**Background**

Survey offices measure the beds of gravel pits, reservoirs and small harbours. The shallow margins are full of weed and rubble, and a manned boat cannot work there. They want an unmanned catamaran survey boat that one surveyor can carry, launch and watch from the bank. A small boat builder will make it to order, about 50 a year, each fitted with the customer's instruments.

**Goals**

- At most 16 kg ready to launch.
- 5 kg of spare payload, lashed anywhere on the deck.
- 3 hours on one charge at a mean draw of 115 W, surveying at 1.0 to 1.5 m/s.
- 54 N of static thrust at nominal battery voltage, for wind and current.
- Floats in 100 mm of water with payload aboard and the echo sounder raised. Weed must not stop it.
- Sounder lowered: its face at least 100 mm under water, and within 50 mm, in plan, of the midpoint between the two satellite antennas. It must survive grounding.
- Antennas at least 700 mm apart, for heading.
- Stays afloat and upright with one hull punctured.
- A handler can stop the drives with a hand at least 600 mm from any turning blade.

**Constraints**

- At most 1.85 m long and 1.25 m wide; at most 650 mm high when stowed, to go under a van's shelf.
- Battery: 22.2 V nominal, to suit the customers' chargers.
- Sounder: 44 mm across, 40 mm long, on an M16 x 1.5 stem 32 mm long. Antennas: 5/8-11 thread.
- Outdoors, in fresh and salt water. Electronics that are not potted need IP67 housings.
- Cost to build: under €6,000 without survey instruments; tooling under €3,000 in all.
- The maker has sheet-metal, machining, welding, sewing, laminating, plastics and electronics benches. Local firms supply castings, mouldings, extrusions, laser cutting and surface treatment.

The designer's answer:

## What the boat must carry

I aim at 14 kg. With payload that is 19 kg, or 186 N. For a knock on the bank I take three times this, shared by four corners: 140 N at each.

## Hulls that one person can lift

| Choice | Taken | Rejected | Why it loses |
|---|---|---|---|
| Hulls | Inflatable floats | 2 mm glass laminate | About 1 m² a hull makes some 7 kg a pair, against about 3 kg in cloth; the moulds use up the tooling money |
| Drive | Air propellers | Water screws | A 60 mm screw needs only 59 W ideal for 27 N, against 224 W in air, but it turns in the weed |
| Steering | Two drives, unequal thrust | One drive and a vane | At equal disc loading it is 645 mm across, and adds a steering axis |
| Tubes | Aluminium | Carbon | It saves about 0.5 kg of 1.31 kg; the price aim decides for aluminium |

Each float is 1,650 mm long and 250 mm across, with an 820 mm barrel. At 72 mm immersion the barrel alone displaces 9.5 litres, half the laden boat. Float centres are 850 mm apart.

At 0.25 bar a float resists πpr³/2 = 77 N m before its cloth goes slack. Half the laden boat, standing on the two mounts of a float held at its ends, asks for about 43 N × 0.55 m = 24 N m. Valves relieve at 0.3 bar, where hoop tension is 0.03 MPa × 125 mm = 3.75 N/mm, in cloth of 60 N/mm. Welded laps 25 mm wide then carry 0.15 MPa.

A slack conical wall parts each float into about 25 litres aft and 35.5 fore. Either chamber exceeds the 9.5 litres that its side needs.

## Thrust without touching the water

Each 456 mm propeller gives 27 N. The ideal power is 27^1.5 / √(2 × 1.2 × 0.163) = 224 W. At 70% of ideal the shaft needs 320 W, or 0.64 N m at 4,800 rpm.

| Axis | Needed | Available |
|---|---|---|
| Propeller | 0.64 N m | Motor 0.65 rated, 0.77 peak, direct drive |
| Tower fold | 54 N × 0.281 m = 15.2 N m | Two lock screws 54 mm from the hinge, 141 N each |
| Boom fold | 27 N × 0.152 m = 4.1 N m | One lock screw, 76 N |
| Sounder swing | About 22 N × 0.26 m = 6 N m at 3 m/s | Friction clamp, 10 N m |

The motor runs on two sealed bearings. It draws about 17 A, so both take 34 A from two packs rated 30 A each. A 50 A fuse guards them.

Motors stand 600 mm apart on a boom, leaving 144 mm between discs. One drive alone turns the boat with 27 N × 0.3 m = 8 N m.

## A tower that stows under the shelf

Nothing locks a propeller, so its whole disc counts. Even with the disc's foot level with the float tops, a fixed tower would need 250 + 456 = 706 mm. So the arms fold forward, then the tower. Blades parked along the boom end upright, and the folded boat is about 565 mm high.

With the boom 340 mm up the tower, the folded disc's centre would lie 195 mm from the aft crossmember, and a turned blade would meet it. So the boom stands 420 mm up, which puts the centre 275 mm off. Less 17 mm of socket and 228 mm of blade, 30 mm stay free. A cage 500 mm across would keep 8 mm, if it is shallow enough to pass the fold joint there. At full thrust the higher boom adds 54 N × 0.075 m = 4 N m of pitch.

Each fold has an 8 mm pin and a knurled M10 screw. The four folds of the drives add a sprung 5 mm plunger, which latches them both straight and folded. If the screws are loose, each tower plunger takes 15.2 / 2 / 0.015 = 507 N, 26 MPa in shear.

## The frame between the floats

Two crossmembers 670 mm apart carry two rails 170 mm apart. All 18 tubes are 25 x 1.5 mm, so that all the milled sockets share one size. At the rail a crossmember sees 140 N × 0.34 m = 48 N m, about 100 MPa across its bolt hole.

Six plain folds in rails and crossmembers let the bare frame pack smaller. They work only with the floats off.

## Keeping the sounder under the antennas

The antennas stand on the forward float sockets, 800 mm apart. The leg pivots under the middle of that crossmember, so the lowered transducer has no offset in plan. Its face reaches 97 mm below the keels.

A rigid lock would pass every blow from rubble on to the frame. Disc springs press the leg's lug between nylon washers with about 2,600 N. At friction 0.2 and 9.25 mm mean radius, 2 × 0.2 × 2,600 × 9.25 gives 9.6 N m. It is set to slip at 10, and kicks up aft.

Against a solid stop at plumb, the leg could not yield going astern. So its stop is a nylon M4 screw, and the hanger is open ahead. The screw's 8.8 mm² at about 40 to 65 MPa break at 350 to 570 N, or 5 to 8 N m on 14 mm. With the clamp's 10, the leg slips forward at 15 to 18 N m, at most 55 N on the transducer's face. A new screw goes in from the port side; spares come with the boat.

## Making fifty a year

| Pieces | Material | Process and what it asks |
|---|---|---|
| Float panels, bulkheads, strips, patches | PVC-coated polyester | Knife-cut flat; laps for welding or glue |
| Tip plugs | PVC | Turned |
| Cases, lids, float sockets, stop holder | ASA | Printed; bores upright, flat build faces |
| Tubes | 6061-T6 | Sawn, jig-drilled, anodised |
| Forks, tongues, nodes, rungs, pods, sounder hanger and head | 6061-T6 | Milled; rounded inner corners |
| Pins, lock and clamp screws | Stainless 316 | Turned |
| Sounder holder, antenna posts | Acetal | Turned from bar |
| Covers, tray, keyed washer | 5052, stainless 316 | Cut from sheet |
| Gaskets, pads, spacers | Foam, EPDM, acetal | Cut from sheet |
| Power and survey boards | FR4 | Etched, then assembled |

Printing avoids six moulds for three cases and their lids. Motors, propellers, controllers, packs, valves, glued-on pads, plungers, connectors and instruments are bought.

## Wet wiring and two stops

Battery, survey electronics and controls have separate cases. Each gasket is squeezed from 5 to 3.5 mm. The pods drain; their controllers are potted.

Motor cables run outside the boom and pass under the fold pins, so folding only bends them. The antenna leads are tied along the forward crossmember.

One stop is on the tower's control box. A mushroom stop stands beside the port rail, well forward. They are in series, so either one drops both drive relays.

## Putting it together, and taking it apart

1. Weld each float section while both ends are open. Fit plug, valve and bulkhead, then close the float and test it at 0.3 bar.
2. Bond and bolt the deck. Cure the tower's forks with a mandrel through both hinge bores.
3. Add boom, control box and arms.
4. Fit the survey case and the sounder leg.
5. Slide on the floats and bolt them, then add the antennas and the strapped battery case.

For service, a pod's cover, controller and cable come off together. The battery case lifts out once its strap and plugs are free.

## Check against the brief

| Target | Verdict |
|---|---|
| 16 kg | To be tested; estimate 14 kg without cages and with the present motors |
| 5 kg payload | To be tested, for the joints and for trim with an offset load; the crossmember tube holds: with the payload over an aft corner node, 3 × (44 + 29) N × 0.34 m = 74 N m make at most 160 MPa, and 6061-T6 yields at about 240 |
| 3 h at 115 W | Met: 533 Wh / 115 W = 4.6 h nominal |
| 1.0 to 1.5 m/s | To be tested: 115 W gives about 14 N without cages; what they leave of it must cover the drag |
| 54 N at 22.2 V | Missed with the cages on: bare, the propellers give only 2 × 27 = 54 N, and the torque margin is thin. Before release the cages' loss must be tested, and made up by stronger motors |
| 100 mm water | Met at level trim, 72 mm; other trims to be tested |
| Weed | Met for the drives; missed with the sounder lowered. Weed that catches its leg near the surface pulls, at full thrust, with only 54 N × 0.16 m = 9 N m, so the leg, set to slip at 10, doesn't shed it. It needs a raked weed guard, which isn't in the model yet |
| Sounder depth | Met: 97 mm below the keels, so 3 mm of draught is enough |
| Sounder offset | Met: 0 mm with the boat level and the leg plumb |
| Grounding | To be tested; slips at 10 N m going ahead, and going astern at an estimated 15 to 18 N m, when its nylon stop screw breaks |
| Antennas 700 mm apart | Met: 800 mm |
| One hull punctured | Buoyancy met: at least 25 litres stay on a side that needs 9.5; estimate within 6° heel and 9° trim, to be tested |
| Stop 600 mm from blades | Met at the deck stop, over 660 mm |
| Length, width | Met: 1,650 of 1,850 mm, and about 1,101 of 1,250 mm over the valves |
| Stowed height | About 565 mm without cages; with cages 500 mm across 336 + 250 = 586 mm, to be checked once they are worked out |
| 22.2 V; instrument threads | Met: two 22.2 V packs in parallel; M16 x 1.5 in the sounder holder, 5/8-11 on the antenna posts |
| IP67 | To be tested, under vacuum |
| Salt water | Not shown: stainless screws sit in anodised aluminium, which corrodes where its coating is broken. An insulating paste must be chosen, and proved in salt spray |
| Cost, tooling | Not costed; served by aluminium tube, printed cases and mould-free floats. Both must be priced before release, against €6,000 and €3,000 |

The model still lacks the propeller cages, the stronger motors and the leg's weed guard.

Weak spots, of which I accept only the second, as the brief sets the thrust at nominal voltage:

- The propellers have no guards, and the tower's stop is only about 154 mm from the blade tips. The deck stop must be pressed first. Before release a finger-proof cage must enclose each propeller, at most 500 mm across so that it stows. Its mesh, depth, mass and mounting on the pod have to be worked out.
- 4,800 rpm needs 20 V of back voltage. At 18 V the speed is at most 4,320 rpm, and thrust falls to at most 22 N a side.
- If the nylon's friction drops to 0.15, the sounder clamp holds only about 7 N m, against 6 needed at 3 m/s. This stays open: the slip must be measured on soaked and worn washers, and a steadier washer material found if it falls that far.

design.py (build123d, millimetres) builds the pieces and their assembly, and ends with product, the parts list, where each made piece names the folder of its shop programs. Its other words: bodies: what moves as one, the first standing still; joins: how the copies of a body hold; joints: a tree, each at 0 in the pose drawn; stops: copies that meet at the end of a range; cables: drawn only; order: each copy with the way it comes from, and how far; show: about six seconds of the product at work; carries: the load of its use; yearly: how many are made in a year; spec: the ratings, loads, sizes and flows of such a product; drives: what moves each axis; tools: tool points with their payload. Part 1 of 4:

FILE: design.py
"""Inflatable survey catamaran with two air propellers. x forward, y to port, z up from the keels."""
import math
from collections import defaultdict, namedtuple
from contextlib import contextmanager, nullcontext
from functools import cache

from build123d import *


UP = (Align.CENTER, Align.CENTER, Align.MIN)
DOWN = (Align.CENTER, Align.CENTER, Align.MAX)
SIDES = {"starboard": -1, "port": 1}
PITCH = {3: 0.5, 4: 0.7, 8: 1.25, 12: 1.75}  # ISO 261 coarse
CLEAR = {3: 3.4, 4: 4.5}  # ISO 273 medium

# ---------------------------------------------------------------- floats
FLOAT_R, FLOAT_Y = 125, 425
SKIN, TAPE = 1, 0.3  # PVC-coated polyester, 1100 dtex, 60 N/mm
FLOAT_Z = FLOAT_R + TAPE
BARREL_END = 410
# Bow, from the barrel to its tip: distance, radius, rise of the centre. The stern is the bow upside down.
CONE_ROWS = [(0, FLOAT_R, 0), (25, 124, 1), (60, 119.5, 5), (120, 108, 16), (230, 83, 36), (310, 61, 51), (375, 40, 62)]
CONE_END, SHOULDER_R, TIP_RISE = CONE_ROWS[-1]
CONE_STEPS = 20
SHOULDER, TIP_R, TIP_DOME = 18, 28, 22
DOME_R = ((TIP_R - SKIN) ** 2 + TIP_DOME**2) / (2 * TIP_DOME)
PLUG_BORE, PLUG_BORE_DEPTH = 40, 24
FLOAT_BAR, RELIEF_BAR = 0.25, 0.3
# A float is two sections of four panels each. At the relief pressure a welded lap carries 3.75 N/mm, or 0.15 MPa in shear.
SEAM_ANGLE = 42  # angles on the float count from its top, outboard
LAP, TIP_LAP, SKIVE = 25, 9, 2  # a lap's width on the barrel and at the tip, and the bevel of the cloth's edge
SEAM_X, BAND_W = 120, 24  # the closing seam between the two sections
CLOSING_W = 60  # the strip inside it
BULKHEAD_X = -150  # at the centre of gravity: with any one chamber empty the boat floats upright, within 6 degrees of heel and 9 of trim
BULKHEAD_RIM, BULKHEAD_ANGLE, BULKHEAD_NOSE = 30, 45, 15  # its rim, the half angle of its cone and the radius of its tip
STRIP_L, STRIP_FOLD = 32, 2.5
DARTS = 16  # in the bulkhead's rim and in the hinge strip's inner leg; each is closed edge to edge under welded tape, and drawn smooth
VALVES_X, VALVE_ANGLE, VALVE_D = (-280, 280), 60, 62
VALVE_HOLE, VALVE_STEM, VALVE_NUT_D = 38, 32, 54
HANDLE_X, HANDLE_L, HANDLE_W, GRIP_L = -50, 218, 26, 140
WEBBING_T, WEBBING_FOOT, TAB_L, TAB_W = 2, 22, 25, 34  # the webbing is sewn down at its foot, and on under a tab
PATCH_X, PATCH_L, PATCH_W, PATCH_CORNER = 98, 116, 76, 25
EYE_X, EYE_D = 0, 60
PAD, PAD_L, PAD_W, PAD_CORNER = 3, 100, 150, 8
PLINTH_L, PLINTH_W, PLINTH_DROP = 64, 72, 15  # the pad's flat top, and how far it lies under the crossmember's axis
PAD_SCREWS, PAD_THREAD = [(u * 24, v * 27) for u in (-1, 1) for v in (-1, 1)], 6
SOCKET_FLANGE, SOCKET_FLANGE_W, SOCKET_FLANGE_CORNER = 5, 94, 20

# ---------------------------------------------------------------- frame
TUBE_D, TUBE_WALL = 25, 1.5  # aluminium
FRAME_Z, AFT_X, FORE_X, RAIL_Y = 270, -392, 278, 85
SLEEVE_D, SLEEVE_FLATS, SLEEVE_L, SOCKET_BORE = 34, 32, 30, 25.2
BOLT_IN, BOLT_HOLE = 16, 4.2  # from a tube's end to its cross bolt; the close hole clocks the tube
LEAD_IN = 0.5
FLANGE_BORE, FLANGE_BEVEL, CABLE_PORT = 20, 1, 11
BRANCH, NODE_W = 17, 36  # from the through tube's axis to a socket's floor; width along that tube
NODE_THREAD = 21  # from the axis to the end of the thread
NODE_DRAIN_D, NODE_DRAIN_L, NODE_DRAIN_DROP = 4, 9, 1.5  # it passes under the post's lowest edge, this far below the socket's floor
CROSS_FOLD_Y, RAIL_FOLD_X = 200, -78
RUNG_W, RUNG_H = 16, 12
BATTERY_RUNGS_X = (-310, -190)
SURVEY_RUNGS_X = (70, 170)
RUNG_HOLE_Y, RUNG_THREAD = 24, 12
# Where a screw holds a bare tube, a sleeve passes the outer wall and stands on a spot face inside the inner one. That wall is clamped, whatever the sleeve's length.
CRUSH_D, CRUSH_WALL, CRUSH_L, CRUSH_HOLE = 6, 0.8, 24, 6.2
DECK_Z = FRAME_Z + RUNG_H / 2
DECK_STOP_X, DECK_STOP_OUT, MUSHROOM_D = 120, 40, 30  # it faces up, on a shelf outboard of the port rail; either rail takes its holder
SHELF_T, SHELF_W, SHELF_BORE = 8, 32, 25.4
FLOAT_SOCKET_L, FLOAT_SOCKET_END, FLOAT_SOCKET_BORE, FLOAT_BOLT_Y = 100, 5, 25.6, 22
RING_D, RING_L, DIMPLE_D, DIMPLE = 40, 10, 22, 2.5
ANTENNA_Y, ANTENNA_SEAT, POST_D, POST_H = 400, 26, 38, 52
ANTENNA_STUD_D, ANTENNA_STUD, ANTENNA_PITCH, ANTENNA_RELIEF = 15.875, 16, 25.4 / 11, (12.5, 4)  # 5/8-11 UNC survey thread; its relief's diameter and width
COAX_D, COAX_OFF, TIES_Y = 3, 10, (132, 295)  # the antennas' leads lie this far aft of and above the crossmember's axis
POST_STUD_D, POST_STUD_L, POST_STUD_IN, POST_THREAD = 8, 25, 16, 18  # a steel stud, two diameters deep in the post

# Fold joint: fork below z = 0, tongue above, hinge on +x, lock on -x.
FLANGE, HINGE_X, KNUCKLE_R = 13, 26, 8
LOCK_X, LOCK_EAR_R, LOCK_EARS_W, LOCK_EAR_ROOT = -28, 10, 44, -9
FORK_W, TONGUE_W, FORK_BLEND, TONGUE_BLEND = 30, 8, 7, 3.2
SLOT_W, SLOT_DEPTH, SLOT_END = 8.2, 8.2, 14.5
PIN_D, PIN_PLAY, PIN_HEAD_D, PIN_HEAD, PIN_TAIL = 8, 0.04, 12, 2, 3
CLIP_D, CLIP_T, CLIP_GROOVE, CLIP_GAP = 6, 0.7, 0.8, 0.3  # DIN 6799
# The lock screw's tip enters the tongue, and its shoulder clamps it: 2 N m on the knob press 33 MPa on that seat. A wave washer lies in the gap under the knob.
LOCK_D, LOCK_PITCH, LOCK_THREAD, LOCK_SEAT_D, LOCK_WAIST_D = 10, 1, 9.5, 8.8, 6.5
LOCK_TIP_D, LOCK_TIP, LOCK_HOLE, LOCK_GAP, WAVE_T = 6, 4.5, 6.2, 0.8, 0.5
LOCK_SHANK = (LOCK_EARS_W - TONGUE_W) / 2 + LOCK_GAP
LOCK_COUNTERBORE = (10.2, 4)
KNOB_D, KNOB_H, NECK_D, NECK_H = 20, 7, 18, 2
# A spring pin beside its waist keeps the screw in the fork: its thread meets the pin when its tip is clear of the tongue.
LOCK_TURNS, KEEPER_D, KEEPER_L, KEEPER_PLAY = 5, 2.5, 20, 0.25
KEEPER_X = LOCK_X - (LOCK_WAIST_D + KEEPER_D) / 2 - KEEPER_PLAY
KEEPER_Y = TONGUE_W / 2 + LOCK_THREAD + LOCK_TURNS * LOCK_PITCH + KEEPER_D / 2
# The four folds that carry the drives also have a sprung plunger. It drops into a quadrant on the tongue, both straight and folded.
FOLD_ANGLE, INDEX_R, INDEX_HOLE = 90, 15, 5.3
INDEX_X, QUADRANT_R = HINGE_X + INDEX_R, INDEX_R + KNUCKLE_R
LAND_X = HINGE_X - KNUCKLE_R  # folded, the quadrant's straight edge lies flat on this end of the fork's slot
PLUNGER_D, PLUNGER_PITCH, PLUNGER_THREAD, PLUNGER_PIN, PLUNGER_STROKE = 8, 0.75, 10, 5, 5
PLUNGER_HEX, PLUNGER_KNOB = (10, 6), (16, 12)

# ---------------------------------------------------------------- tower and drives
RAKE, POST_L, TOWER_FOLD = 20, 420, 112  # so tall that the folded propellers turn clear of the aft crossmember
BOOM_FOLD_Y, MOTOR_Y = 148, 300
POD_DEPTH, POD_W, POD_OUT, POD_IN, POD_CORNER = 36, 40, 28, 48, 12
POD_SIDE, POD_END, POD_FLOOR, POD_POCKET_R = 3, 8, 4, 7  # walls
COVER_T, COVER_SCREW_Y, COVER_THREAD = 2, 6.5, 7
DRAIN_D, DRAIN_AT = 3, 15.5  # at the foot of the pod's pocket
PHASE_HOLE, PHASE_Z, PHASE_D = 12, 33, 2.5  # beside the motor's foot, whose leads leave at its rim; their plug passes the hole
MOTOR_CABLE_D, MOTOR_CABLE_OFF, MOTOR_TIES = 7, 14.5, (6, 26)  # it lies this far ahead of and under the arm's axis, tied at these places on the pod's socket
NOTCH_W, NOTCH_L = 7.5, 16  # the cable's way into the pod, open toward the cover
LAMP_D, LAMP_PITCH, LAMP_IN = 12, 1, 13
MOTOR_D, MOTOR_L, MOTOR_PCD, PROP_SCREWS = 56, 32, 25, 18  # a 5015 outrunner
MOTOR_FOOT_R, STACK_Z, STACK_H = 25, 8, 15
MOTOR_SCREWS = [(u * MOTOR_PCD / 2 / math.sqrt(2), v * MOTOR_PCD / 2 / math.sqrt(2)) for u in (-1, 1) for v in (-1, 1)]
COVER_SCREWS = [(y, z) for y in (-COVER_SCREW_Y, COVER_SCREW_Y) for z in (POD_END / 2 - POD_OUT, POD_IN - POD_END / 2)]
ESC, ESC_Z = (28, 40, 12), 5
ESC_PLUGS = {"phases": (11, -8.5, 3, 25), "lamp": (5, 10.5, 8, 20)}  # on its back: diameter, y, and the two ends along the pod
PROP_PITCH, BLADE_Z, HUB_H = 155, 10, 16
PILOT_D, PILOT_H, HUB_GRIP = 4, 3, 7
BLADE_ROWS = [(34, 17, 6), (58, 38, 5), (88, 52, 4.5), (122, 50, 4), (160, 41, 3.2), (198, 28, 2.4), (228, 9, 1.4)]  # radius, chord, thickness
THRUST, PROP_RPM = 27, 4800  # newtons a propeller, at the speed that its controller governs it to
PROP_ANGLE = {"starboard": 9, "port": 18}

# ---------------------------------------------------------------- sounder leg, all of it
PIVOT_DROP, HANGER_W, HANGER_R = 40, 34, 26
LUG_T, LUG_R, LUG_L, HEAD_FLOOR = 10, 12, 28, 5
STOP_H, STOP_RELIEF_R = 18, 14  # the lug swings in a recess, whose wall is its stop when it is stowed
# Lowered, the lug stands against a nylon screw. This breaks if the leg grounds going astern, and the recess is open ahead.
BREAK_D, BREAK_L, BREAK_DROP = 4, 25, 14
BREAK_X = LUG_R + BREAK_D / 2
CLAMP_D, CLAMP_SHANK_D, CLAMP_THREAD, CLAMP_KNOB_D, CLAMP_KNOB_H, CLAMP_NECK_D, CLAMP_NECK_H = 12, 11.94, 13, 34, 8, 20, 5
# The lug lies between two nylon washers. A plate that the recess keeps from turning parts them from the springs, so that the leg cannot turn its screw.
WASHER_T, KEY_T, KEY_R, KEY_PLAY, KEY_HOLE = 2.5, 2, 24, 0.15, 12.5
# Three disc springs in series press with 2600 N. They are set once, with a key, until the leg slips at 10 N m: it stays plumb at full thrust, and a hand swings it.
DISC_D, DISC_BORE, DISC_T, DISC_FREE, DISC_H, DISCS = 25, 12.2, 1.5, 2.05, 1.65, 3  # DIN 2093 A 25
CLAMP_HEX, CLAMP_HEX_DEPTH, CLAMP_PILOT_D, CLAMP_PILOT_DEPTH = 6, 6, 6.1, 7.5  # for an ISO 2936 key
CLAMP_STACK = LUG_T + 2 * WASHER_T + KEY_T + DISCS * DISC_H
CLAMP_SHANK = CLAMP_STACK - 1  # plain: it carries the whole stack, and stops short of the hanger
CLAMP_RELIEF = (9.4, 3)
CLAMP_L = CLAMP_SHANK + CLAMP_RELIEF[1] + CLAMP_THREAD
CLAMP_OUT = 9  # turns until the screw is off its thread
HANGER_Y = LUG_T / 2 + WASHER_T - STOP_H + HANGER_W / 2
LEG_L, LEG_PORT = 220, 50  # lowered, the transducer's face is 97 under the keels and 135 under water
HOLDER_D, HOLDER_FOOT, HOLDER_FLARE, SOUNDER_H = 44, 34, 12, 40
SOUNDER_STEM, SOUNDER_STEM_L, SOUNDER_PITCH = 16, 32, 1.5

# ---------------------------------------------------------------- cases
Case = namedtuple("Case", "length width tub lid floor lugs")
BATTERY = Case(210, 142, 65, 23, 4, (-70, 70))
SURVEY = Case(232, 100, 50, 22, 3, (-92, 0, 92))
CONTROL = Case(140, 110, 46, 12, 3, (-50, 50))
BATTERY_X, SURVEY_X, CONTROL_S, CONTROL_FACE = -250, 131, 224, 10
CORNER, RIM, RIM_H, LID_BEVEL = 12, 5, 6, 7
WALL, LID_TOP = 3, 3.5
SOCKET_WALL, SOCKET_PAD_W = 5, 46  # the wall is thicker where a plug levers on it
CASE_LUG_W, CASE_LUG_OUT, LID_SCREW_OUT, LID_GRIP = 12, 13, 8, 7
LID_HOLE, LID_COUNTERBORE = 4, 6.6
LIP, SPIGOT_H, SPIGOT_PLAY, GASKET_T, GASKET_ROOM = 1.2, 1.5, 0.5, 5, 3.5  # the gasket lies between two lips; the lid's tongue squeezes it 30%
GROOVE_W, GROOVE_DEPTH, RIB_W, RIB_OUT, RIB_OFF = 5, 1.2, 3, 9, 16
BATTERY_RIBS = [x + s * RIB_OFF for x in BATTERY.lugs for s in (-1, 1)]
BATTERY_GROOVES, SURVEY_GROOVES = (40, 56), (14, 34)
INSERT_HOLE = {2.5: (3.5, 6), 3: (4, 7), 4: (5, 7), 8: (9, 10)}  # diameter and depth for heat-set inserts
BOSS_D, BOSS_H, SURVEY_BOSS_H, PILLAR_D = 9, 6, 8, 12
PLUG_HOLE, GLAND_HOLE, BUTTON_HOLE, SMA_HOLE = 21.6, 12.6, 16.6, 6.9
FLATS, FLATS_PLAY = {PLUG_HOLE: 19, BUTTON_HOLE: 14.5}, 0.3  # sockets and buttons have two flats on their threads, and their holes keep them from turning
# Ports: end (-1 or 1), y, height over the base, and how far the fitting is turned in the wall.
BATTERY_SOCKETS = {"drive": (-1, -12, 40), "survey": (1, 28, 40), "charge": (1, -28, 40)}
BATTERY_VENT = (-1, 30, 40)
SURVEY_SOCKETS = {"supply": (-1, -22, 24), "data": (-1, 22, 24)}
SURVEY_COAX = {"starboard": (1, -30, 31), "port": (1, 30, 31)}
SURVEY_GLAND, SURVEY_VENT = (1, 11, 27), (1, -11, 27)
STOP_GLAND_X, STOP_GLAND_Z = 62, 29  # for the deck stop's lead, on the survey case's port side
CONTROL_GLANDS = {"plus": (-1, -22, 26), "minus": (-1, -2, 26), "data": (-1, 26, 26)}
MOTOR_SOCKET_IN, MOTOR_SOCKET_OUT, ELBOW_H, ELBOW_L, ELBOW_ANGLE = 12, 10, 19, 22, 30  # its plug points forward, and so many degrees outboard
MOTOR_SOCKETS = {side: (1, s * 13, 25, s * ELBOW_ANGLE - 90) for side, s in SIDES.items()}
CONTROL_VENT = (1, 31, 12.5)
BUTTON_X, BUTTON_Y = 32, 25
WHIP_AT, WHIP_L, WHIP_OFF = (54, -40), 150, 7
WHIP_FLATS = 10  # two flats on its stud keep it from turning toward a propeller
FOOT_W, FOOT_BEVEL, FOOT_LIP = 16, 2, 8  # the control box's four feet, which bear on the posts
STRAP_X, STRAP_W, STRAP_T = 18, 30, 1.5
PACK, PACK_X, PACK_PLAY, FENCE_H = (134, 65, 73), 3, 3, 26  # 6 x 3 upright cells 21700; foam cushions take up the play all round
MAT_T, FOAM, FOAM_Y, CUSHION = 2, (120, 36, 8), 33, (120, 24, 4)
PEG_RECESS = (9, 2.5)
FUSE_X, FUSE_Z, FUSE_SCREW_Y, FUSE_BLOCK, FUSE_EAR = -84, 56, 50, (30, 64, 16), 2  # above the drive socket, right under the lid
PACK_PLUG = (16, 10, 8)  # what stands out of an XT60 socket
P_CLIP_OFF, P_CLIP_W, P_CLIP_STRIP, DATA_D = 9, 10, 0.5, 4
MOUNT_T, MOUNT_D = 3, 14
BOARD_T, BOARD_CORNER = 1.6, 3
Board = namedtuple("Board", "x length width hole_x hole_y hole", defaults=(3.2,))
POWER_BOARD = Board(-24, 76, 96, 33.5, 43.5)
SURVEY_BOARD = Board(-54, 56, 80, 23.5, 35.5)
COMPUTER = Board(10, 30, 65, 11.5, 29, 2.7)  # four M2.5, 23 x 58
RECEIVER = Board(69, 46, 71, 19.7, 32.4)  # the 46 x 71 receiver card
TRAY, TRAY_Z, TRAY_T = Board(39, 44, 102, 17, 46.5, hole=CLEAR[3]), 34, 1.5
AUTOPILOT, AUTOPILOT_Y, RADIO, RADIO_Y, DAMPER_T = (39, 50, 16), 15, (42, 26, 12), -25, 2
BATTERY_VOLTS = 22.2
# Board connectors: the middle of their row of pins, from the board's middle.
POWER_PLUGS = {"plus": (3.2, 0), "minus": (17.2, 0), "starboard": (29, -10), "port": (29, 10), "stop button": (-23.5, -33), "deck stop": (-32.5, -33), "main switch": (-11.5, 13.5), "autopilot": (-19, 0)}
BRANCH_FUSES, FUSE_PEG = {side: (6.4, s * 13.5) for side, s in SIDES.items()}, 2.4  # the middle of each holder, and the peg under it
SURVEY_PLUGS = {"supply": (-22, 20), "data": (-22, -18.75), "sounder": (22, -0.75), "computer": (22, -19.25)}
XT60_PITCH, LUG_SEAT_H, TERMINAL_PITCH, TERMINAL_L, TERMINAL_H, XH_H = 7.2, 6, 6.35, 8, 7, 7


def sin(angle):
    return math.sin(math.radians(angle))


def cos(angle):
    return math.cos(math.radians(angle))


def frame(origin, z, x=None):
    """A place whose z axis, and x axis if it matters, point as given."""
    return (Plane(origin, x_dir=x, z_dir=z) if x else Plane(origin, z_dir=z)).location


def revolved(points):
    """The solid of a profile (radius, z) about the z axis."""
    with BuildPart() as body:
        with BuildSketch(Plane.XZ):
            Polygon(*points, align=None)
        revolve(axis=Axis.Z)
    return body.part


def tapped_hole(d, depth):
    """A blind thread down from z = 0; the core hole runs three pitches further."""
    core, bottom = (d - PITCH[d]) / 2, depth + 3 * PITCH[d]
    return revolved([(0, 3), (d / 2, 3), (d / 2, -depth), (core, -depth), (core, -bottom), (0, -bottom)])


def drilled_hole(d, depth, point_angle=118):
    """A blind hole down from z = 0, with the drill's point beyond it."""
    return revolved([(0, 3), (d / 2, 3), (d / 2, -depth), (0, -depth - d / 2 * cos(point_angle / 2) / sin(point_angle / 2))])


def insert_hole(d):
    across, depth = INSERT_HOLE[d]
    return revolved([(0, 2), (across / 2, 2), (across / 2, -depth), (0, -depth)])


def holes_of(board):
    return [(u * board.hole_x, v * board.hole_y) for u in (-1, 1) for v in (-1, 1)]


# ================================================================ floats
def band(outer, thickness, start, end):
    """A closed ring of cloth along x."""
    with BuildPart() as ring:
        with BuildSketch(Plane.YZ.offset(start)):
            Circle(outer)
            Circle(outer - thickness, mode=Mode.SUBTRACT)
        extrude(amount=end - start)
    return ring.part


def on_ring(row, angle, out):
    """A point of the section at that row, so far outside the skin."""
    _, radius, rise = row
    return ((radius + out) * sin(angle), rise + (radius + out) * cos(angle))


def lap_lines(row):
    """The upper port lap, from the seam that shows toward the top, as (angle, out): its outside, its weld and its inside.
    It lies inside the barrel, and comes out toward the tips, where the plugs need a round seat."""
    radius = row[1]
    width = TIP_LAP + (LAP - TIP_LAP) * (radius - TIP_R) / (FLOAT_R - TIP_R)
    lift = SKIN * min((FLOAT_R - radius) / (FLOAT_R - SHOULDER_R), 1)
    end = SKIVE + width
    edge = end + SKIVE + 1.5 * lift
    outside = ((SKIVE + SKIN, lift), (end, lift), (edge, 0))
    weld = ((0, 0), (SKIVE, lift - SKIN), (end, lift - SKIN), (edge, -SKIN))
    inside = ((0, -SKIN), (SKIVE, lift - 2 * SKIN), (end, lift - 2 * SKIN), (edge, -SKIN))
    return [[(SEAM_ANGLE - math.degrees(run / radius), out) for run, out in line] for line in (outside, weld, inside)]


def cloth_section(row, corners):
    """The face through corners (angle, out), with arcs between those at one depth."""
    with BuildSketch() as section:
        with BuildLine():
            for (a, u), (b, v) in zip(corners, corners[1:] + corners[:1]):
                start, end = on_ring(row, a, u), on_ring(row, b, v)
                if u == v and math.dist(start, end) > 2 * SKIVE:
                    ThreePointArc(start, on_ring(row, (a + b) / 2, u), end)
                elif math.dist(start, end) > 1e-6:
                    Line(start, end)
        make_face()
    return Plane.YZ.offset(row[0]) * section.sketch


def both_laps(line, middle):
    """A lap's line, and its mirror image about that angle."""
    return [*line, *((2 * middle - angle, out) for angle, out in line[::-1])]


def crown_faces(row):
    outside, weld, _ = lap_lines(row)
    return both_laps(outside, 0), both_laps(weld[1:], 0)


def side_faces(row):
    _, weld, inside = lap_lines(row)
    return both_laps(weld[::-1], 90), both_laps(inside[::-1], 90)


@cache
def float_rows(end, seam=SEAM_X):
    """From the seam to the stern (end -1) or the bow (end 1): x, radius, rise."""
    line = Edge.make_spline([Vector(row) for row in CONE_ROWS], [Vector(1, 0, 0), (Vector(CONE_ROWS[-1]) - Vector(CONE_ROWS[-2])).normalized()])
    cone = [CONE_ROWS[0], *(tuple(line.position_at(k / CONE_STEPS)) for k in range(1, CONE_STEPS)), CONE_ROWS[-1], (CONE_END + SHOULDER, TIP_R, TIP_RISE)]
    return [(seam, FLOAT_R, 0), *((end * (BARREL_END + x), radius, end * rise) for x, radius, rise in cone)]


def float_loft(rows, section):
    """Through section(row) at each of the rows: barrel, cone, shoulder."""
    sections, barrel = [section(row) for row in rows], rows[1][0] - rows[0][0]
    with BuildPart() as body:
        extrude(sections[0], amount=abs(barrel), dir=(barrel, 0, 0))
        loft(sections[1:-1])
        loft(sections[-2:])
    return body.part


# Side panels face to port (1) or starboard (-1). A keel panel is drawn like the crown, and is fitted turned end for end.
Panel = namedtuple("Panel", "faces end seam facing valves", defaults=(SEAM_X, 0, ()))
STERN, BOW = -1, 1
AFT_CROWN, FORE_CROWN = Panel(crown_faces, STERN), Panel(crown_faces, BOW)
AFT_KEEL, FORE_KEEL = Panel(crown_faces, BOW, -SEAM_X), Panel(crown_faces, STERN, -SEAM_X)


def inner_panel(side, end):
    return Panel(side_faces, end, facing=-SIDES[side])


def outer_panel(side, end):
    return Panel(side_faces, end, facing=SIDES[side], valves=[x for x in VALVES_X if end * (x - SEAM_X) > 0])


def panel(cut):
    """A panel is cut flat; this is how it lies on the inflated float."""
    def section(row):
        outer, inner = cut.faces(row)
        return cloth_section(row, outer + inner[::-1])

    with BuildPart() as cloth:
        add(float_loft(float_rows(cut.end, cut.seam), section))
        for x in cut.valves:
            with Locations(Pos(x, 0, 0) * Rot(-VALVE_ANGLE, 0, 0)):
                Cylinder(VALVE_HOLE / 2, 2 * FLOAT_R, align=UP, mode=Mode.SUBTRACT)
        if cut.facing < 0:
            mirror(about=Plane.XZ, mode=Mode.REPLACE)
    return cloth.part


@cache
def make_aft_crown_panel():
    return panel(AFT_CROWN)


@cache
def make_fore_crown_panel():
    return panel(FORE_CROWN)


@cache
def make_aft_keel_panel():
    return panel(AFT_KEEL)


@cache
def make_fore_keel_panel():
    return panel(FORE_KEEL)


def make_port_aft_outer_panel():
    return panel(outer_panel("port", STERN))


def make_port_aft_inner_panel():
    return panel(inner_panel("port", STERN))


def make_port_fore_outer_panel():
    return panel(outer_panel("port", BOW))


def make_port_fore_inner_panel():
    return panel(inner_panel("port", BOW))


def make_starboard_aft_outer_panel():
    return panel(outer_panel("starboard", STERN))


def make_starboard_aft_inner_panel():
    return panel(inner_panel("starboard", STERN))


def make_starboard_fore_outer_panel():
    return panel(outer_panel("starboard", BOW))


def make_starboard_fore_inner_panel():
    return panel(inner_panel("starboard", BOW))


@cache
def make_tip_plug():
    """Its skirt is glued inside the cone's shoulder; the dome stands out as a fender."""
    with BuildPart() as plug:
        with BuildSketch(Plane.XZ):
            with BuildLine():
                Polyline((0, SHOULDER + TIP_DOME), (0, PLUG_BORE_DEPTH), (PLUG_BORE / 2, PLUG_BORE_DEPTH), (PLUG_BORE / 2, 0), (SHOULDER_R - SKIN, 0), (TIP_R - SKIN, SHOULDER))
                RadiusArc((TIP_R - SKIN, SHOULDER), (0, SHOULDER + TIP_DOME), -DOME_R)
            make_face()
        revolve(axis=Axis.Z)
    return plug.part


def inside_barrel(profile, shrink):
    """The solid of a profile (x, radius), pressed into the barrel with its four laps."""
    port_half = [(angle, out - shrink) for angle, out in side_faces(CONE_ROWS[0])[1]]
    with BuildPart() as body:
        revolve(profile, Axis.X)
        extrude(cloth_section(CONE_ROWS[0], [*both_laps(port_half, 180), (360 + port_half[0][0], port_half[0][1])]), amount=2 * FLOAT_R, both=True, mode=Mode.INTERSECT)
    return body.part


def cone_x(radius):
    """Where the bulkhead's cone has that radius."""
    return (FLOAT_R - SKIN - radius) * cos(BULKHEAD_ANGLE) / sin(BULKHEAD_ANGLE)


def on_cone(x, off):
    """The point (x, radius) that lies so far off the cone's forward face."""
    return (x, FLOAT_R - SKIN - (x * sin(BULKHEAD_ANGLE) - off) / cos(BULKHEAD_ANGLE))


def bulkhead_body(shrink=0.0, skirt=0.0):
    rim, nose = -BULKHEAD_RIM - skirt, cone_x(BULKHEAD_NOSE) - shrink
    with BuildSketch() as profile:
        Polygon((rim, 0), (nose, 0), on_cone(nose, -shrink), on_cone(rim, -shrink), align=None)
    return inside_barrel(profile.sketch, shrink)


@cache
def make_bulkhead():
    """A slack cone between the two chambers; it swings over toward the softer one."""
    with BuildPart() as wall:
        add(bulkhead_body())
        add(bulkhead_body(SKIN), mode=Mode.SUBTRACT)
    return wall.part


def strip_body(shrink=0.0, skirt=0.0):
    """The wedge between the bulkhead's cone and the barrel, blunt where the strip is folded."""
    fold, end = cone_x(FLOAT_R - 2 * SKIN - STRIP_FOLD) + shrink, STRIP_L + skirt
    with BuildSketch() as profile:
        Polygon(on_cone(fold, shrink), on_cone(end, shrink), (end, FLOAT_R), (fold, FLOAT_R), align=None)
    return inside_barrel(profile.sketch, shrink)


@cache
def make_hinge_strip():
    """It holds the bulkhead from the other side, so that one of the two rims is always in shear."""
    with BuildPart() as strip:
        add(strip_body())
        add(strip_body(SKIN), mode=Mode.SUBTRACT)
    return strip.part


def closing_body(shrink=0.0, skirt=0.0):
    with BuildSketch() as profile:
        Rectangle(CLOSING_W + 2 * skirt, FLOAT_R, align=(Align.CENTER, Align.MIN))
    return inside_barrel(profile.sketch, shrink)


@cache
def make_closing_strip():
    """Half of it is glued into each section. The last half is pressed with the empty float laid flat on the bench, one wall backing the other."""
    with BuildPart() as strip:
        add(closing_body())
        add(closing_body(SKIN, 1), mode=Mode.SUBTRACT)
    return strip.part


@cache
def make_seam_band():
    return band(FLOAT_R + TAPE, TAPE, -BAND_W / 2, BAND_W / 2)


def patch(under, length, width, corner):
    """A piece of cloth that lies on the radius under, round the top."""
    with BuildPart() as cloth:
        add(band(under + SKIN, SKIN, -length, length))
        with BuildSketch():
            RectangleRounded(length, width, corner)
        extrude(amount=2 * FLOAT_R, mode=Mode.INTERSECT)
    return cloth.part


HANDLE_PATCH, HANDLE_TAB = (FLOAT_R, PATCH_L, PATCH_W, PATCH_CORNER), (FLOAT_R + SKIN + WEBBING_T, TAB_L, TAB_W, 2)


@cache
def make_handle_patch():
    return patch(*HANDLE_PATCH)


@cache
def make_handle_tab():
    return patch(*HANDLE_TAB)


def sleeve_outline(turn=0):
    """A socket's section: round, with two flats for the cross bolt, which lies along y."""
    with BuildSketch() as outline:
        Circle(SLEEVE_D / 2)
        Rectangle(2 * SLEEVE_D, SLEEVE_FLATS, rotation=turn, mode=Mode.INTERSECT)
    return outline.sketch


ANTENNA_BOSS = frame((0, ANTENNA_SEAT, ANTENNA_Y - FLOAT_Y), (0, 1, 0))


def float_socket(antenna):
    """The tube runs along z, which points outboard; y is up."""
    half, bevel = FLOAT_SOCKET_L / 2, (RING_D - SLEEVE_FLATS) / 2
    with BuildPart() as socket:
        with BuildSketch(Plane.XY.offset(-half)):
            add(sleeve_outline(90))
            Rectangle(SLEEVE_FLATS - 4, PLINTH_DROP, align=(Align.CENTER, Align.MAX))
        extrude(amount=FLOAT_SOCKET_L)
        for end in (-1, 1):
            add(revolved([(0, end * half), (RING_D / 2, end * half), (RING_D / 2, end * (half - RING_L)), (RING_D / 2 - bevel, end * (half - RING_L - bevel)), (0, end * (half - RING_L - bevel))]))
        if antenna:
            with Locations(ANTENNA_BOSS):
                Cylinder(POST_D / 2, ANTENNA_SEAT - 8, align=DOWN)
                add(insert_hole(POST_STUD_D), mode=Mode.SUBTRACT)
        with BuildSketch(Plane.XZ.offset(PLINTH_DROP)) as flange:
            Rectangle(PLINTH_L, SOCKET_FLANGE_W)
            chamfer(flange.vertices(), SOCKET_FLANGE_CORNER)
            with Locations(*PAD_SCREWS):
                Circle(CLEAR[4] / 2, mode=Mode.SUBTRACT)
        extrude(amount=-SOCKET_FLANGE)
        with BuildSketch(Plane.YZ):  # the seat on the pad's plinth
            Polygon(*((-PLINTH_DROP - drop, end * (PLINTH_W / 2 + LEAD_IN + drop)) for drop, end in ((0, -1), (0, 1), (RING_L, 1), (RING_L, -1))), align=None)
        extrude(amount=PLINTH_L, both=True, mode=Mode.SUBTRACT)
        bore, floor = FLOAT_SOCKET_BORE / 2, half - FLOAT_SOCKET_END
        add(revolved([(0, -half), (bore + 1, -half), (bore, 1 - half), (bore, floor), (0, floor)]), mode=Mode.SUBTRACT)
        add(revolved([(0, half), (DIMPLE_D / 2, half), (DIMPLE_D / 2 - DIMPLE, half - DIMPLE), (0, half - DIMPLE)]), mode=Mode.SUBTRACT)
        with Locations((0, 0, FLOAT_BOLT_Y)):
            Cylinder(CLEAR[4] / 2, 2 * RING_D, rotation=(0, 90, 0), mode=Mode.SUBTRACT)
    return socket.part


@cache
def make_aft_socket():
    return float_socket(False)


@cache
def make_fore_socket():
    return float_socket(True)


def stud(d, length, relief, pitch, base, way):
    """Profile points of a threaded stud with its relief, from its root at z = base out to its tip."""
    neck, width = relief
    tip = 0.75 * pitch
    return [(neck / 2, base), (neck / 2, base + way * width), (d / 2, base + way * width), (d / 2, base + way * (length - tip)), (d / 2 - tip, base + way * length), (0, base + way * length)]


@cache
def make_antenna_post():
    r = POST_D / 2
    with BuildPart() as post:
        add(revolved([(0, 0), (r - LEAD_IN, 0), (r, LEAD_IN), (r, POST_H - LEAD_IN), (r - LEAD_IN, POST_H), *stud(ANTENNA_STUD_D, ANTENNA_STUD, ANTENNA_RELIEF, ANTENNA_PITCH, POST_H, 1)]))
        with Locations(Rot(180, 0, 0)):
            add(tapped_hole(POST_STUD_D, POST_THREAD), mode=Mode.SUBTRACT)
    return post.part


# ================================================================ frame tubes
# Each tube runs along z from 0. Holes and ports: place, angle from x. Ports go through one wall only; sleeves go in from +y.
Tube = namedtuple("Tube", "length holes sleeves ports")
CROSS_HALF, BOOM_HALF = CROSS_FOLD_Y - FLANGE, BOOM_FOLD_Y - FLANGE
NODE_SCREW_ANGLE = (90 + RAKE) / 2  # midway between rail and post
AFT_RAIL_X, FORE_RAIL_X, UPPER_POST_S = AFT_X + BRANCH, RAIL_FOLD_X + FLANGE, TOWER_FOLD + FLANGE


def drilled(length, *bolts, sleeves=(), ports=()):
    return Tube(length, [*bolts, *((z, 90) for z in sleeves)], sleeves, ports)


def between(length, first, last, *bolts, **more):
    """With a cross bolt at each end, at these angles."""
    return drilled(length, (BOLT_IN, first), (length - BOLT_IN, last), *bolts, **more)


AFT_CROSS_TUBE = between(2 * CROSS_HALF, 90, 90, *((CROSS_HALF + s * RAIL_Y, -NODE_SCREW_ANGLE) for s in (-1, 1)))
FORE_CROSS_TUBE = between(2 * CROSS_HALF, 90, 90, *((CROSS_HALF + s * RAIL_Y, 90) for s in (-1, 1)), (CROSS_HALF + HANGER_Y, 0))
CROSS_ARM = drilled(FLOAT_Y + FLOAT_SOCKET_L / 2 - FLOAT_SOCKET_END - CROSS_FOLD_Y - FLANGE, (BOLT_IN, 90), (FLOAT_Y + FLOAT_BOLT_Y - CROSS_FOLD_Y - FLANGE, 0))
AFT_RAIL = between(RAIL_FOLD_X - FLANGE - AFT_RAIL_X, 0, 90, sleeves=[x - AFT_RAIL_X for x in BATTERY_RUNGS_X])
FORE_RAIL = between(FORE_X - BRANCH - FORE_RAIL_X, 90, 0, (DECK_STOP_X - FORE_RAIL_X, 0), sleeves=[x - FORE_RAIL_X for x in SURVEY_RUNGS_X])
LOWER_POST = between(TOWER_FOLD - FLANGE - BRANCH, 0, 90)
UPPER_POST = between(POST_L - BRANCH - UPPER_POST_S, 90, 0, sleeves=[CONTROL_S + x - UPPER_POST_S for x in CONTROL.lugs])
BOOM_TUBE = between(2 * BOOM_HALF, 90, 90, *((BOOM_HALF + s * RAIL_Y, -RAKE) for s in (-1, 1)))
BOOM_ARM = between(MOTOR_Y - POD_IN - BOOM_FOLD_Y - FLANGE, 90, 90)
LEG_TUBE = between(LEG_L, 90, 90, ports=[(LEG_PORT, 90)])


def frame_tube(tube):
    with BuildPart() as piece:
        with BuildSketch():
            Circle(TUBE_D / 2)
            Circle(TUBE_D / 2 - TUBE_WALL, mode=Mode.SUBTRACT)
        extrude(amount=tube.length)
        for z, angle in tube.holes:
            with Locations(frame((0, 0, z), (cos(angle), sin(angle), 0))):
                Cylinder(BOLT_HOLE / 2, 2 * TUBE_D, mode=Mode.SUBTRACT)
        for z in tube.sleeves:
            with Locations(frame((0, TUBE_WALL - TUBE_D / 2, z), (0, 1, 0))):
                Cylinder(CRUSH_HOLE / 2, TUBE_D, align=UP, mode=Mode.SUBTRACT)
        for z, angle in tube.ports:
            with Locations(frame((0, 0, z), (cos(angle), sin(angle), 0))):
                Cylinder(CABLE_PORT / 2, TUBE_D, align=UP, mode=Mode.SUBTRACT)
    return piece.part


def make_aft_cross_tube():
    return frame_tube(AFT_CROSS_TUBE)


def make_fore_cross_tube():
    return frame_tube(FORE_CROSS_TUBE)


@cache
def make_cross_arm():
    return frame_tube(CROSS_ARM)


@cache
def make_aft_rail():
    return frame_tube(AFT_RAIL)


@cache
def make_fore_rail():
    return frame_tube(FORE_RAIL)


@cache
def make_lower_post():
    return frame_tube(LOWER_POST)


@cache
def make_upper_post():
    return frame_tube(UPPER_POST)


def make_boom_tube():
    return frame_tube(BOOM_TUBE)


@cache
def make_boom_arm():
    return frame_tube(BOOM_ARM)


def make_leg_tube():
    return frame_tube(LEG_TUBE)


@cache
def make_crush_sleeve():
    with BuildPart() as piece:
        with BuildSketch():
            Circle(CRUSH_D / 2)
            Circle(CRUSH_D / 2 - CRUSH_WALL, mode=Mode.SUBTRACT)
        extrude(amount=CRUSH_L)
    return piece.part


# ================================================================ frame fittings
@cache
def sleeve(turn=0):
    """A tube's socket, standing on its floor at z = 0, with lead-in and cross hole."""
    with BuildPart() as socket:
        extrude(sleeve_outline(turn), amount=SLEEVE_L)
        bore = SOCKET_BORE / 2
        add(revolved([(0, 0), (bore, 0), (bore, SLEEVE_L - LEAD_IN), (bore + LEAD_IN, SLEEVE_L), (0, SLEEVE_L)]), mode=Mode.SUBTRACT)
        with Locations(frame((0, 0, BOLT_IN), (sin(turn), cos(turn), 0))):
            Cylinder(BOLT_HOLE / 2, 2 * SLEEVE_D, mode=Mode.SUBTRACT)
    return socket.part


def through_bore(width, d=SOCKET_BORE):
    """The bore along y for a tube that runs right through, with a lead-in at each end."""
    bore, half = d / 2, width / 2
    return Rot(90, 0, 0) * revolved([(0, -half), (bore + LEAD_IN, -half), (bore, LEAD_IN - half), (bore, half - LEAD_IN), (bore + LEAD_IN, half), (0, half)])


def flange_bore(way):
    """It lightens a flange that lies that way from the joint's face, and lets the tube drain."""
    r = FLANGE_BORE / 2
    return revolved([(0, 0), (r + FLANGE_BEVEL, 0), (r, way * FLANGE_BEVEL), (r, way * FLANGE), (0, way * FLANGE)])


def fork_outline(reach):
    """reach: the x of the outermost hole on the hinge's side."""
    shoulder = LOCK_X + LOCK_EAR_R
    half = [(0, SLEEVE_FLATS / 2), (LOCK_EAR_ROOT, SLEEVE_FLATS / 2), (shoulder, LOCK_EARS_W / 2), (LOCK_X - LOCK_EAR_R, LOCK_EARS_W / 2)]
    with BuildSketch() as outline:
        add(sleeve_outline())
        Rectangle(reach + KNUCKLE_R, FORK_W, align=(Align.MIN, Align.CENTER))
        Polygon(*half, *((x, -y) for x, y in half[::-1]), align=None)
        fillet([v for v in outline.vertices() if abs(v.X - LOCK_EAR_ROOT) < 0.01 or abs(abs(v.Y) - FORK_W / 2) < 0.01 and v.X < HINGE_X], FORK_BLEND)
    return outline.sketch


def tongue_outline(reach):
    with BuildSketch() as outline:
        add(sleeve_outline())
        Rectangle(2 * SLOT_END, SLEEVE_D, mode=Mode.INTERSECT)
        with Locations(((reach + LOCK_X) / 2, 0)):
            Rectangle(reach - LOCK_X + 2 * KNUCKLE_R, TONGUE_W)
        fillet([v for v in outline.vertices() if abs(abs(v.Y) - TONGUE_W / 2) < 0.01 and abs(v.X) < HINGE_X], TONGUE_BLEND)
    return outline.sketch


def fork(reach):
    """The ears are alike on both sides, so that pin and screw go in from either."""
    with BuildPart() as body:
        extrude(fork_outline(reach), amount=-FLANGE)
        with BuildSketch(Plane.XZ):
            with Locations(((HINGE_X + reach) / 2, 0)):
                SlotOverall(reach - HINGE_X + 2 * KNUCKLE_R, 2 * KNUCKLE_R)
        extrude(amount=FORK_W / 2, both=True)
        with Locations((LOCK_X, 0, 0)):
            Cylinder(LOCK_EAR_R, LOCK_EARS_W, rotation=(90, 0, 0))
        with Locations(Pos(0, 0, -FLANGE) * Rot(180, 0, 0)):
            add(sleeve())
        with BuildSketch(Plane.XY.offset(-SLOT_DEPTH)):
            with Locations((SLOT_END + HINGE_X, 0), (-SLOT_END - HINGE_X, 0)):
                RectangleRounded(2 * HINGE_X, SLOT_W, TONGUE_BLEND)
        extrude(amount=SLOT_DEPTH + LOCK_EAR_R, mode=Mode.SUBTRACT)
        add(flange_bore(-1), mode=Mode.SUBTRACT)
        extrude(cross_holes((HINGE_X, 0, PIN_D)), amount=FORK_W, both=True, mode=Mode.SUBTRACT)
        with Locations(*(frame((LOCK_X, s * LOCK_EARS_W / 2, 0), (0, s, 0)) for s in (-1, 1))):
            CounterBoreHole(LOCK_D / 2, LOCK_COUNTERBORE[0] / 2, LOCK_COUNTERBORE[1], LOCK_EARS_W / 2)
        with Locations((KEEPER_X, -KEEPER_Y, 0), (KEEPER_X, KEEPER_Y, 0)):
            Cylinder(KEEPER_D / 2, 2 * FLANGE, mode=Mode.SUBTRACT)
    return body.part


def cross_holes(*holes):
    """Holes along y through a fork or a tongue: (x, z, diameter)."""
    with BuildSketch(Plane.XZ) as circles:
        for x, z, d in holes:
            with Locations((x, z)):
                Circle(d / 2)
    return circles.sketch


@cache
def make_fold_fork():
    return fork(HINGE_X)


@cache
def make_index_fork():
    with BuildPart() as body:
        add(fork(INDEX_X))
        with Locations((LAND_X, 0, 0)):
            Box(2 * QUADRANT_R, SLOT_W, 2 * FLANGE, align=(Align.MIN, Align.CENTER, Align.CENTER), mode=Mode.SUBTRACT)
        extrude(cross_holes((INDEX_X, 0, PLUNGER_D)), amount=FORK_W, both=True, mode=Mode.SUBTRACT)
    return body.part


@cache
def make_fold_tongue():
    with BuildPart() as body:
        extrude(tongue_outline(HINGE_X), amount=FLANGE)
        with Locations((HINGE_X, 0, 0), (LOCK_X, 0, 0)):
            Cylinder(KNUCKLE_R, TONGUE_W, rotation=(90, 0, 0))
        with Locations((0, 0, FLANGE)):
            add(sleeve())
        add(flange_bore(1), mode=Mode.SUBTRACT)
        extrude(cross_holes((HINGE_X, 0, PIN_D), (LOCK_X, 0, LOCK_HOLE)), amount=TONGUE_W, both=True, mode=Mode.SUBTRACT)
    return body.part


INDEX_HOLES = [(HINGE_X + INDEX_R * cos(angle), INDEX_R * sin(angle)) for angle in (0, FOLD_ANGLE)]


def web_outline(end):
    """The socket, with the web that joins it to the quadrant."""
    with BuildSketch() as outline:
        add(sleeve_outline())
        Rectangle(end, TONGUE_W, align=(Align.MIN, Align.CENTER))
        fillet([v for v in outline.vertices() if abs(abs(v.Y) - TONGUE_W / 2) < 0.01 and v.X < SLEEVE_D / 2], TONGUE_BLEND)
    return outline.sketch


@cache
def make_index_tongue():
    with BuildPart() as body:
        add(make_fold_tongue())
        with BuildSketch(Plane.XZ):
            with Locations((HINGE_X, 0)):
                Circle(QUADRANT_R)
            with Locations((HINGE_X, -KNUCKLE_R)):
                Rectangle(QUADRANT_R, 2 * QUADRANT_R, align=(Align.MIN, Align.MIN), mode=Mode.INTERSECT)
        extrude(amount=TONGUE_W / 2, both=True)
        with BuildSketch(Plane.XY.offset(FLANGE)):
            add(web_outline(HINGE_X))
            Circle(SOCKET_BORE / 2, mode=Mode.SUBTRACT)
        extrude(amount=QUADRANT_R - FLANGE)
        extrude(cross_holes((HINGE_X, 0, PIN_D), *((x, z, INDEX_HOLE) for x, z in INDEX_HOLES)), amount=TONGUE_W, both=True, mode=Mode.SUBTRACT)
    return body.part


PIN_GROOVE = FORK_W + CLIP_GAP
PIN_L = PIN_GROOVE + CLIP_GROOVE + PIN_TAIL


@cache
def make_hinge_pin():
    r, head, far = (PIN_D - PIN_PLAY) / 2, PIN_HEAD_D / 2, PIN_GROOVE + CLIP_GROOVE
    return revolved([(0, PIN_HEAD), (head - LEAD_IN, PIN_HEAD), (head, PIN_HEAD - LEAD_IN), (head, 0), (r, 0), (r, -PIN_GROOVE), (CLIP_D / 2, -PIN_GROOVE),
                     (CLIP_D / 2, -far), (r, -far), (r, LEAD_IN - PIN_L), (r - LEAD_IN, -PIN_L), (0, -PIN_L)])


def knob(d, height, neck_d, neck_h):
    """Profile points of a knurled knob on its neck, from the axis round to the bearing face."""
    r, top = d / 2, neck_h + height
    return [(0, top), (r - LEAD_IN, top), (r, top - LEAD_IN), (r, neck_h + LEAD_IN), (r - LEAD_IN, neck_h), (neck_d / 2, neck_h), (neck_d / 2, 0)]


@cache
def make_lock_screw():
    """The cone under its knob centres the wave washer."""
    r, waist, seat, tip, end = LOCK_D / 2, LOCK_WAIST_D / 2, LOCK_SEAT_D / 2, LOCK_TIP_D / 2, LOCK_SHANK + LOCK_TIP
    return revolved([*knob(KNOB_D, KNOB_H, NECK_D, NECK_H), (r, 0), (waist, waist - r), (waist, LOCK_THREAD - LOCK_SHANK), (r, LOCK_THREAD - LOCK_SHANK), (r, r - seat - LOCK_SHANK),
                     (seat, -LOCK_SHANK), (tip, -LOCK_SHANK), (tip, LEAD_IN - end), (tip - LEAD_IN, -end), (0, -end)])


def node_outline(branches):
    """The body of a node: round behind, with a flat shoulder under each branch. Angles count from x."""
    with BuildSketch() as outline:
        Circle(SLEEVE_D / 2)
        for angle in branches:
            with Locations(Rot(0, 0, angle)):
                Rectangle(BRANCH, SLEEVE_FLATS, align=(Align.MIN, Align.CENTER))
        if len(branches) == 1:
            Rectangle(2 * SLEEVE_D, SLEEVE_FLATS, rotation=branches[0], mode=Mode.INTERSECT)
        else:
            first, second = branches
            middle, ridge = (first + second) / 2, BRANCH / cos((second - first) / 2)
            Polygon((0, 0), *((r * cos(a), r * sin(a)) for r, a in ((BRANCH, first), (ridge, middle), (BRANCH, second))), align=None)
            with Locations(Rot(0, 0, middle + 180) * Pos(SLEEVE_FLATS / 2, 0)):  # seat of the screw's head
                Rectangle(BRANCH, SLEEVE_D, align=(Align.MIN, Align.CENTER), mode=Mode.SUBTRACT)
    return outline.sketch


TEE_BRANCHES, CORNER_BRANCHES = (90,), (0, 90 + RAKE)


def branch_place(angle):
    return Rot(0, 90 - angle, 0) * Pos(0, 0, BRANCH)


def node(branches):
    with BuildPart() as body:
        extrude(Plane.XZ * node_outline(branches), amount=NODE_W / 2, both=True)
        with Locations(*map(branch_place, branches)):
            add(sleeve(90))
        add(through_bore(NODE_W), mode=Mode.SUBTRACT)
    return body.part


@cache
def make_tee():
    with BuildPart() as tee:
        add(node(TEE_BRANCHES))
        Cylinder(BOLT_HOLE / 2, 2 * SLEEVE_D, rotation=(0, 90, 0), mode=Mode.SUBTRACT)
    return tee.part


NODE_SCREW = frame((0, 0, 0), (-cos(NODE_SCREW_ANGLE), 0, -sin(NODE_SCREW_ANGLE)))
NODE_DRAIN = branch_place(CORNER_BRANCHES[1]) * frame((-SLEEVE_FLATS / 2, 0, -NODE_DRAIN_DROP), (-1, 0, 0))


@cache
def make_corner_node():
    with BuildPart() as corner:
        add(node(CORNER_BRANCHES))
        with Locations(NODE_SCREW):
            Cylinder(BOLT_HOLE / 2, SLEEVE_D, align=UP, mode=Mode.SUBTRACT)
            add(tapped_hole(4, NODE_THREAD), mode=Mode.SUBTRACT)
        with Locations(NODE_DRAIN):
            add(drilled_hole(NODE_DRAIN_D, NODE_DRAIN_L), mode=Mode.SUBTRACT)
    return corner.part


RUNG_END = RAIL_Y - TUBE_D / 2


def rung_outline():
    with BuildSketch() as outline:
        Rectangle(2 * RAIL_Y, RUNG_H)
        with Locations((-RAIL_Y, 0), (RAIL_Y, 0)):
            Circle(TUBE_D / 2, mode=Mode.SUBTRACT)
    return outline.sketch

@cache
def make_rung():
    with BuildPart() as rung:
        extrude(Plane.YZ * rung_outline(), amount=RUNG_W / 2, both=True)
        with Locations(*(frame((0, s * RUNG_END, 0), (0, s, 0)) for s in (-1, 1))):
            add(tapped_hole(4, RUNG_THREAD), mode=Mode.SUBTRACT)
        with Locations((0, -RUNG_HOLE_Y, 0), (0, RUNG_HOLE_Y, 0)):
            Cylinder(CLEAR[4] / 2, RUNG_H, mode=Mode.SUBTRACT)
    return rung.part


# ================================================================ motor pod: the tube along z, which points inboard; x forward
def pod_outline():
    with BuildSketch() as outline:
        with Locations((0, (POD_IN - POD_OUT) / 2)):
            Rectangle(POD_W, POD_IN + POD_OUT)
        fillet(outline.vertices().group_by(Axis.Y)[0], POD_CORNER)
    return outline.sketch


def pod_pocket():
    with BuildSketch() as pocket:
        with Locations((0, (POD_IN - POD_OUT) / 2)):
            RectangleRounded(POD_W - 2 * POD_SIDE, POD_IN + POD_OUT - 2 * POD_END, POD_POCKET_R)
    return pocket.sketch


def notch_outline(side):
    """The pod's y points up on the port side and down on the starboard side; the notch lies low on both."""
    with BuildSketch() as outline:
        with Locations((-side * MOTOR_CABLE_OFF, POD_IN - NOTCH_L / 2)):
            SlotCenterToCenter(NOTCH_L, NOTCH_W, rotation=90)
    return outline.sketch


def motor_pod(side):
    face = POD_DEPTH / 2
    with BuildPart() as pod:
        extrude(Plane.YZ * pod_outline(), amount=face, both=True)
        with Locations((0, 0, POD_IN)):
            add(sleeve())
        extrude(Plane.YZ.offset(face) * pod_pocket(), amount=POD_FLOOR - POD_DEPTH, mode=Mode.SUBTRACT)
        extrude(Plane.YZ.offset(face) * notch_outline(side), amount=-NOTCH_W, mode=Mode.SUBTRACT)
        with BuildSketch(Plane.YZ.offset(-face)):
            with Locations(*MOTOR_SCREWS):
                Circle(CLEAR[3] / 2)
            with Locations((0, PHASE_Z)):
                Circle(PHASE_HOLE / 2)
        extrude(amount=POD_FLOOR, mode=Mode.SUBTRACT)
        with Locations(*(frame((face, y, z), (1, 0, 0)) for y, z in COVER_SCREWS)):
            add(tapped_hole(3, COVER_THREAD), mode=Mode.SUBTRACT)
        with Locations((0, 0, -POD_OUT)):
            Cylinder(LAMP_D / 2, POD_END + 1, align=UP, mode=Mode.SUBTRACT)
    return pod.part


def make_port_motor_pod():
    return motor_pod(SIDES["port"])


def make_starboard_motor_pod():
    return motor_pod(SIDES["starboard"])


def cover_outline():
    with BuildSketch() as outline:
        add(pod_outline())
        with Locations(*COVER_SCREWS):
            Circle(CLEAR[3] / 2, mode=Mode.SUBTRACT)
        with Locations((-DRAIN_AT, (POD_IN - POD_OUT) / 2)):
            Circle(DRAIN_D / 2, mode=Mode.SUBTRACT)
    return outline.sketch


def plate(outline, thickness):
    with BuildPart() as flat:
        extrude(outline, amount=thickness)
    return flat.part


@cache
def make_pod_cover():
    return plate(cover_outline(), COVER_T)


# ================================================================ sounder leg
def hanger_outline():
    with BuildSketch() as outline:
        add(sleeve_outline(90))
        Rectangle(SLEEVE_FLATS, PIVOT_DROP, align=(Align.CENTER, Align.MAX))
        with Locations((0, -PIVOT_DROP)):
            Circle(HANGER_R)
        fillet([v for v in outline.vertices() if -PIVOT_DROP < v.Y < -SLEEVE_D / 2], FORK_BLEND)
    return outline.sketch


def recess_outline():
    """Open aft, downward and ahead; its wall lies the lug's half width above the pivot."""
    with BuildSketch() as outline:
        with Locations((0, LUG_R - HANGER_R - PIVOT_DROP)):
            Rectangle(4 * HANGER_R, 2 * HANGER_R)
    return outline.sketch


def make_sounder_hanger():
    with BuildPart() as hanger:
        with BuildSketch(Plane.XZ):
            add(hanger_outline())
            with Locations((0, -PIVOT_DROP)):
                Circle(CLAMP_D / 2, mode=Mode.SUBTRACT)
            with Locations((BREAK_X, -PIVOT_DROP - BREAK_DROP)):
                Circle(BREAK_D / 2, mode=Mode.SUBTRACT)
        extrude(amount=HANGER_W / 2, both=True)
        with BuildSketch(Plane.XZ.offset(HANGER_W / 2)):
            add(recess_outline())
            with Locations((0, -PIVOT_DROP)):
                Circle(STOP_RELIEF_R)
        extrude(amount=-STOP_H, mode=Mode.SUBTRACT)
        add(through_bore(HANGER_W), mode=Mode.SUBTRACT)
        Cylinder(BOLT_HOLE / 2, 2 * SLEEVE_D, rotation=(0, 90, 0), mode=Mode.SUBTRACT)
    return hanger.part


def key_outline():
    """Its straight edge lies along the wall of the hanger's recess, on both sides of the pivot."""
    with BuildSketch() as outline:
        with Locations((0, LUG_R - KEY_PLAY)):
            Rectangle(2 * HANGER_R, 2 * HANGER_R, align=(Align.CENTER, Align.MAX))
        Circle(KEY_R, mode=Mode.INTERSECT)
        Circle(STOP_RELIEF_R - LEAD_IN)
        Circle(KEY_HOLE / 2, mode=Mode.SUBTRACT)
    return outline.sketch


def make_keyed_washer():
    return plate(key_outline(), KEY_T)


def make_leg_head():
    """The pivot lies along y at the origin; the leg runs along +z."""
    with BuildPart() as head:
        Box(2 * LUG_R, LUG_T, LUG_L, align=UP)
        Cylinder(LUG_R, LUG_T, rotation=(90, 0, 0))
        extrude(Plane.XY.offset(LUG_L) * sleeve_outline(), amount=HEAD_FLOOR)
        with Locations((0, 0, LUG_L + HEAD_FLOOR)):
            add(sleeve())
        Cylinder(CLAMP_D / 2, LUG_T, rotation=(90, 0, 0), mode=Mode.SUBTRACT)
    return head.part


def make_clamp_screw():
    """The leg turns on its plain shank; its neck bears on the disc springs. Thread and neck are greased, the nylon washers never."""
    with BuildPart() as screw:
        add(revolved([*knob(CLAMP_KNOB_D, CLAMP_KNOB_H, CLAMP_NECK_D, CLAMP_NECK_H), (CLAMP_SHANK_D / 2, 0), (CLAMP_SHANK_D / 2, -CLAMP_SHANK),
                      *stud(CLAMP_D, CLAMP_L - CLAMP_SHANK, CLAMP_RELIEF, PITCH[CLAMP_D], -CLAMP_SHANK, -1)]))
        top = Plane.XY.offset(CLAMP_NECK_H + CLAMP_KNOB_H)
        with Locations(top):
            Hole(CLAMP_PILOT_D / 2, CLAMP_PILOT_DEPTH)
        with BuildSketch(top):
            RegularPolygon(CLAMP_HEX / 2, 6, major_radius=False)
        extrude(amount=-CLAMP_HEX_DEPTH, mode=Mode.SUBTRACT)
    return screw.part


def make_sounder_holder():
    """The tube's end sits at z = 0; the transducer's M16 x 1.5 stem comes in from below."""
    bore, neck, foot = SOCKET_BORE / 2, SLEEVE_FLATS / 2, HOLDER_D / 2
    with BuildPart() as holder:
        add(revolved([(SOUNDER_STEM / 2, 0), (bore, 0), (bore, SLEEVE_L - LEAD_IN), (bore + LEAD_IN, SLEEVE_L), (neck, SLEEVE_L), (neck, 0), (foot, -HOLDER_FLARE),
                      (foot, -HOLDER_FOOT), (SOUNDER_STEM / 2, -HOLDER_FOOT)]))
        with Locations((0, 0, BOLT_IN)):
            Cylinder(BOLT_HOLE / 2, HOLDER_D, rotation=(90, 0, 0), mode=Mode.SUBTRACT)
    return holder.part


# ================================================================ cases: the base at z = 0, a lid's face at z = 0
def case_outline(case, grow=0.0):
    with BuildSketch() as outline:
        RectangleRounded(case.length + 2 * grow, case.width + 2 * grow, CORNER + grow)
    return outline.sketch


def groove_outline(case, play=0.0):
    with BuildSketch() as outline:
        add(case_outline(case, RIM - LIP - play))
        add(case_outline(case, LIP + play - WALL), mode=Mode.SUBTRACT)
    return outline.sketch


def gasket_outline(case):
    return groove_outline(case, SPIGOT_PLAY)


def lid_screws(case):
    return [(x, s * (case.width / 2 + LID_SCREW_OUT)) for x in case.lugs for s in (-1, 1)]
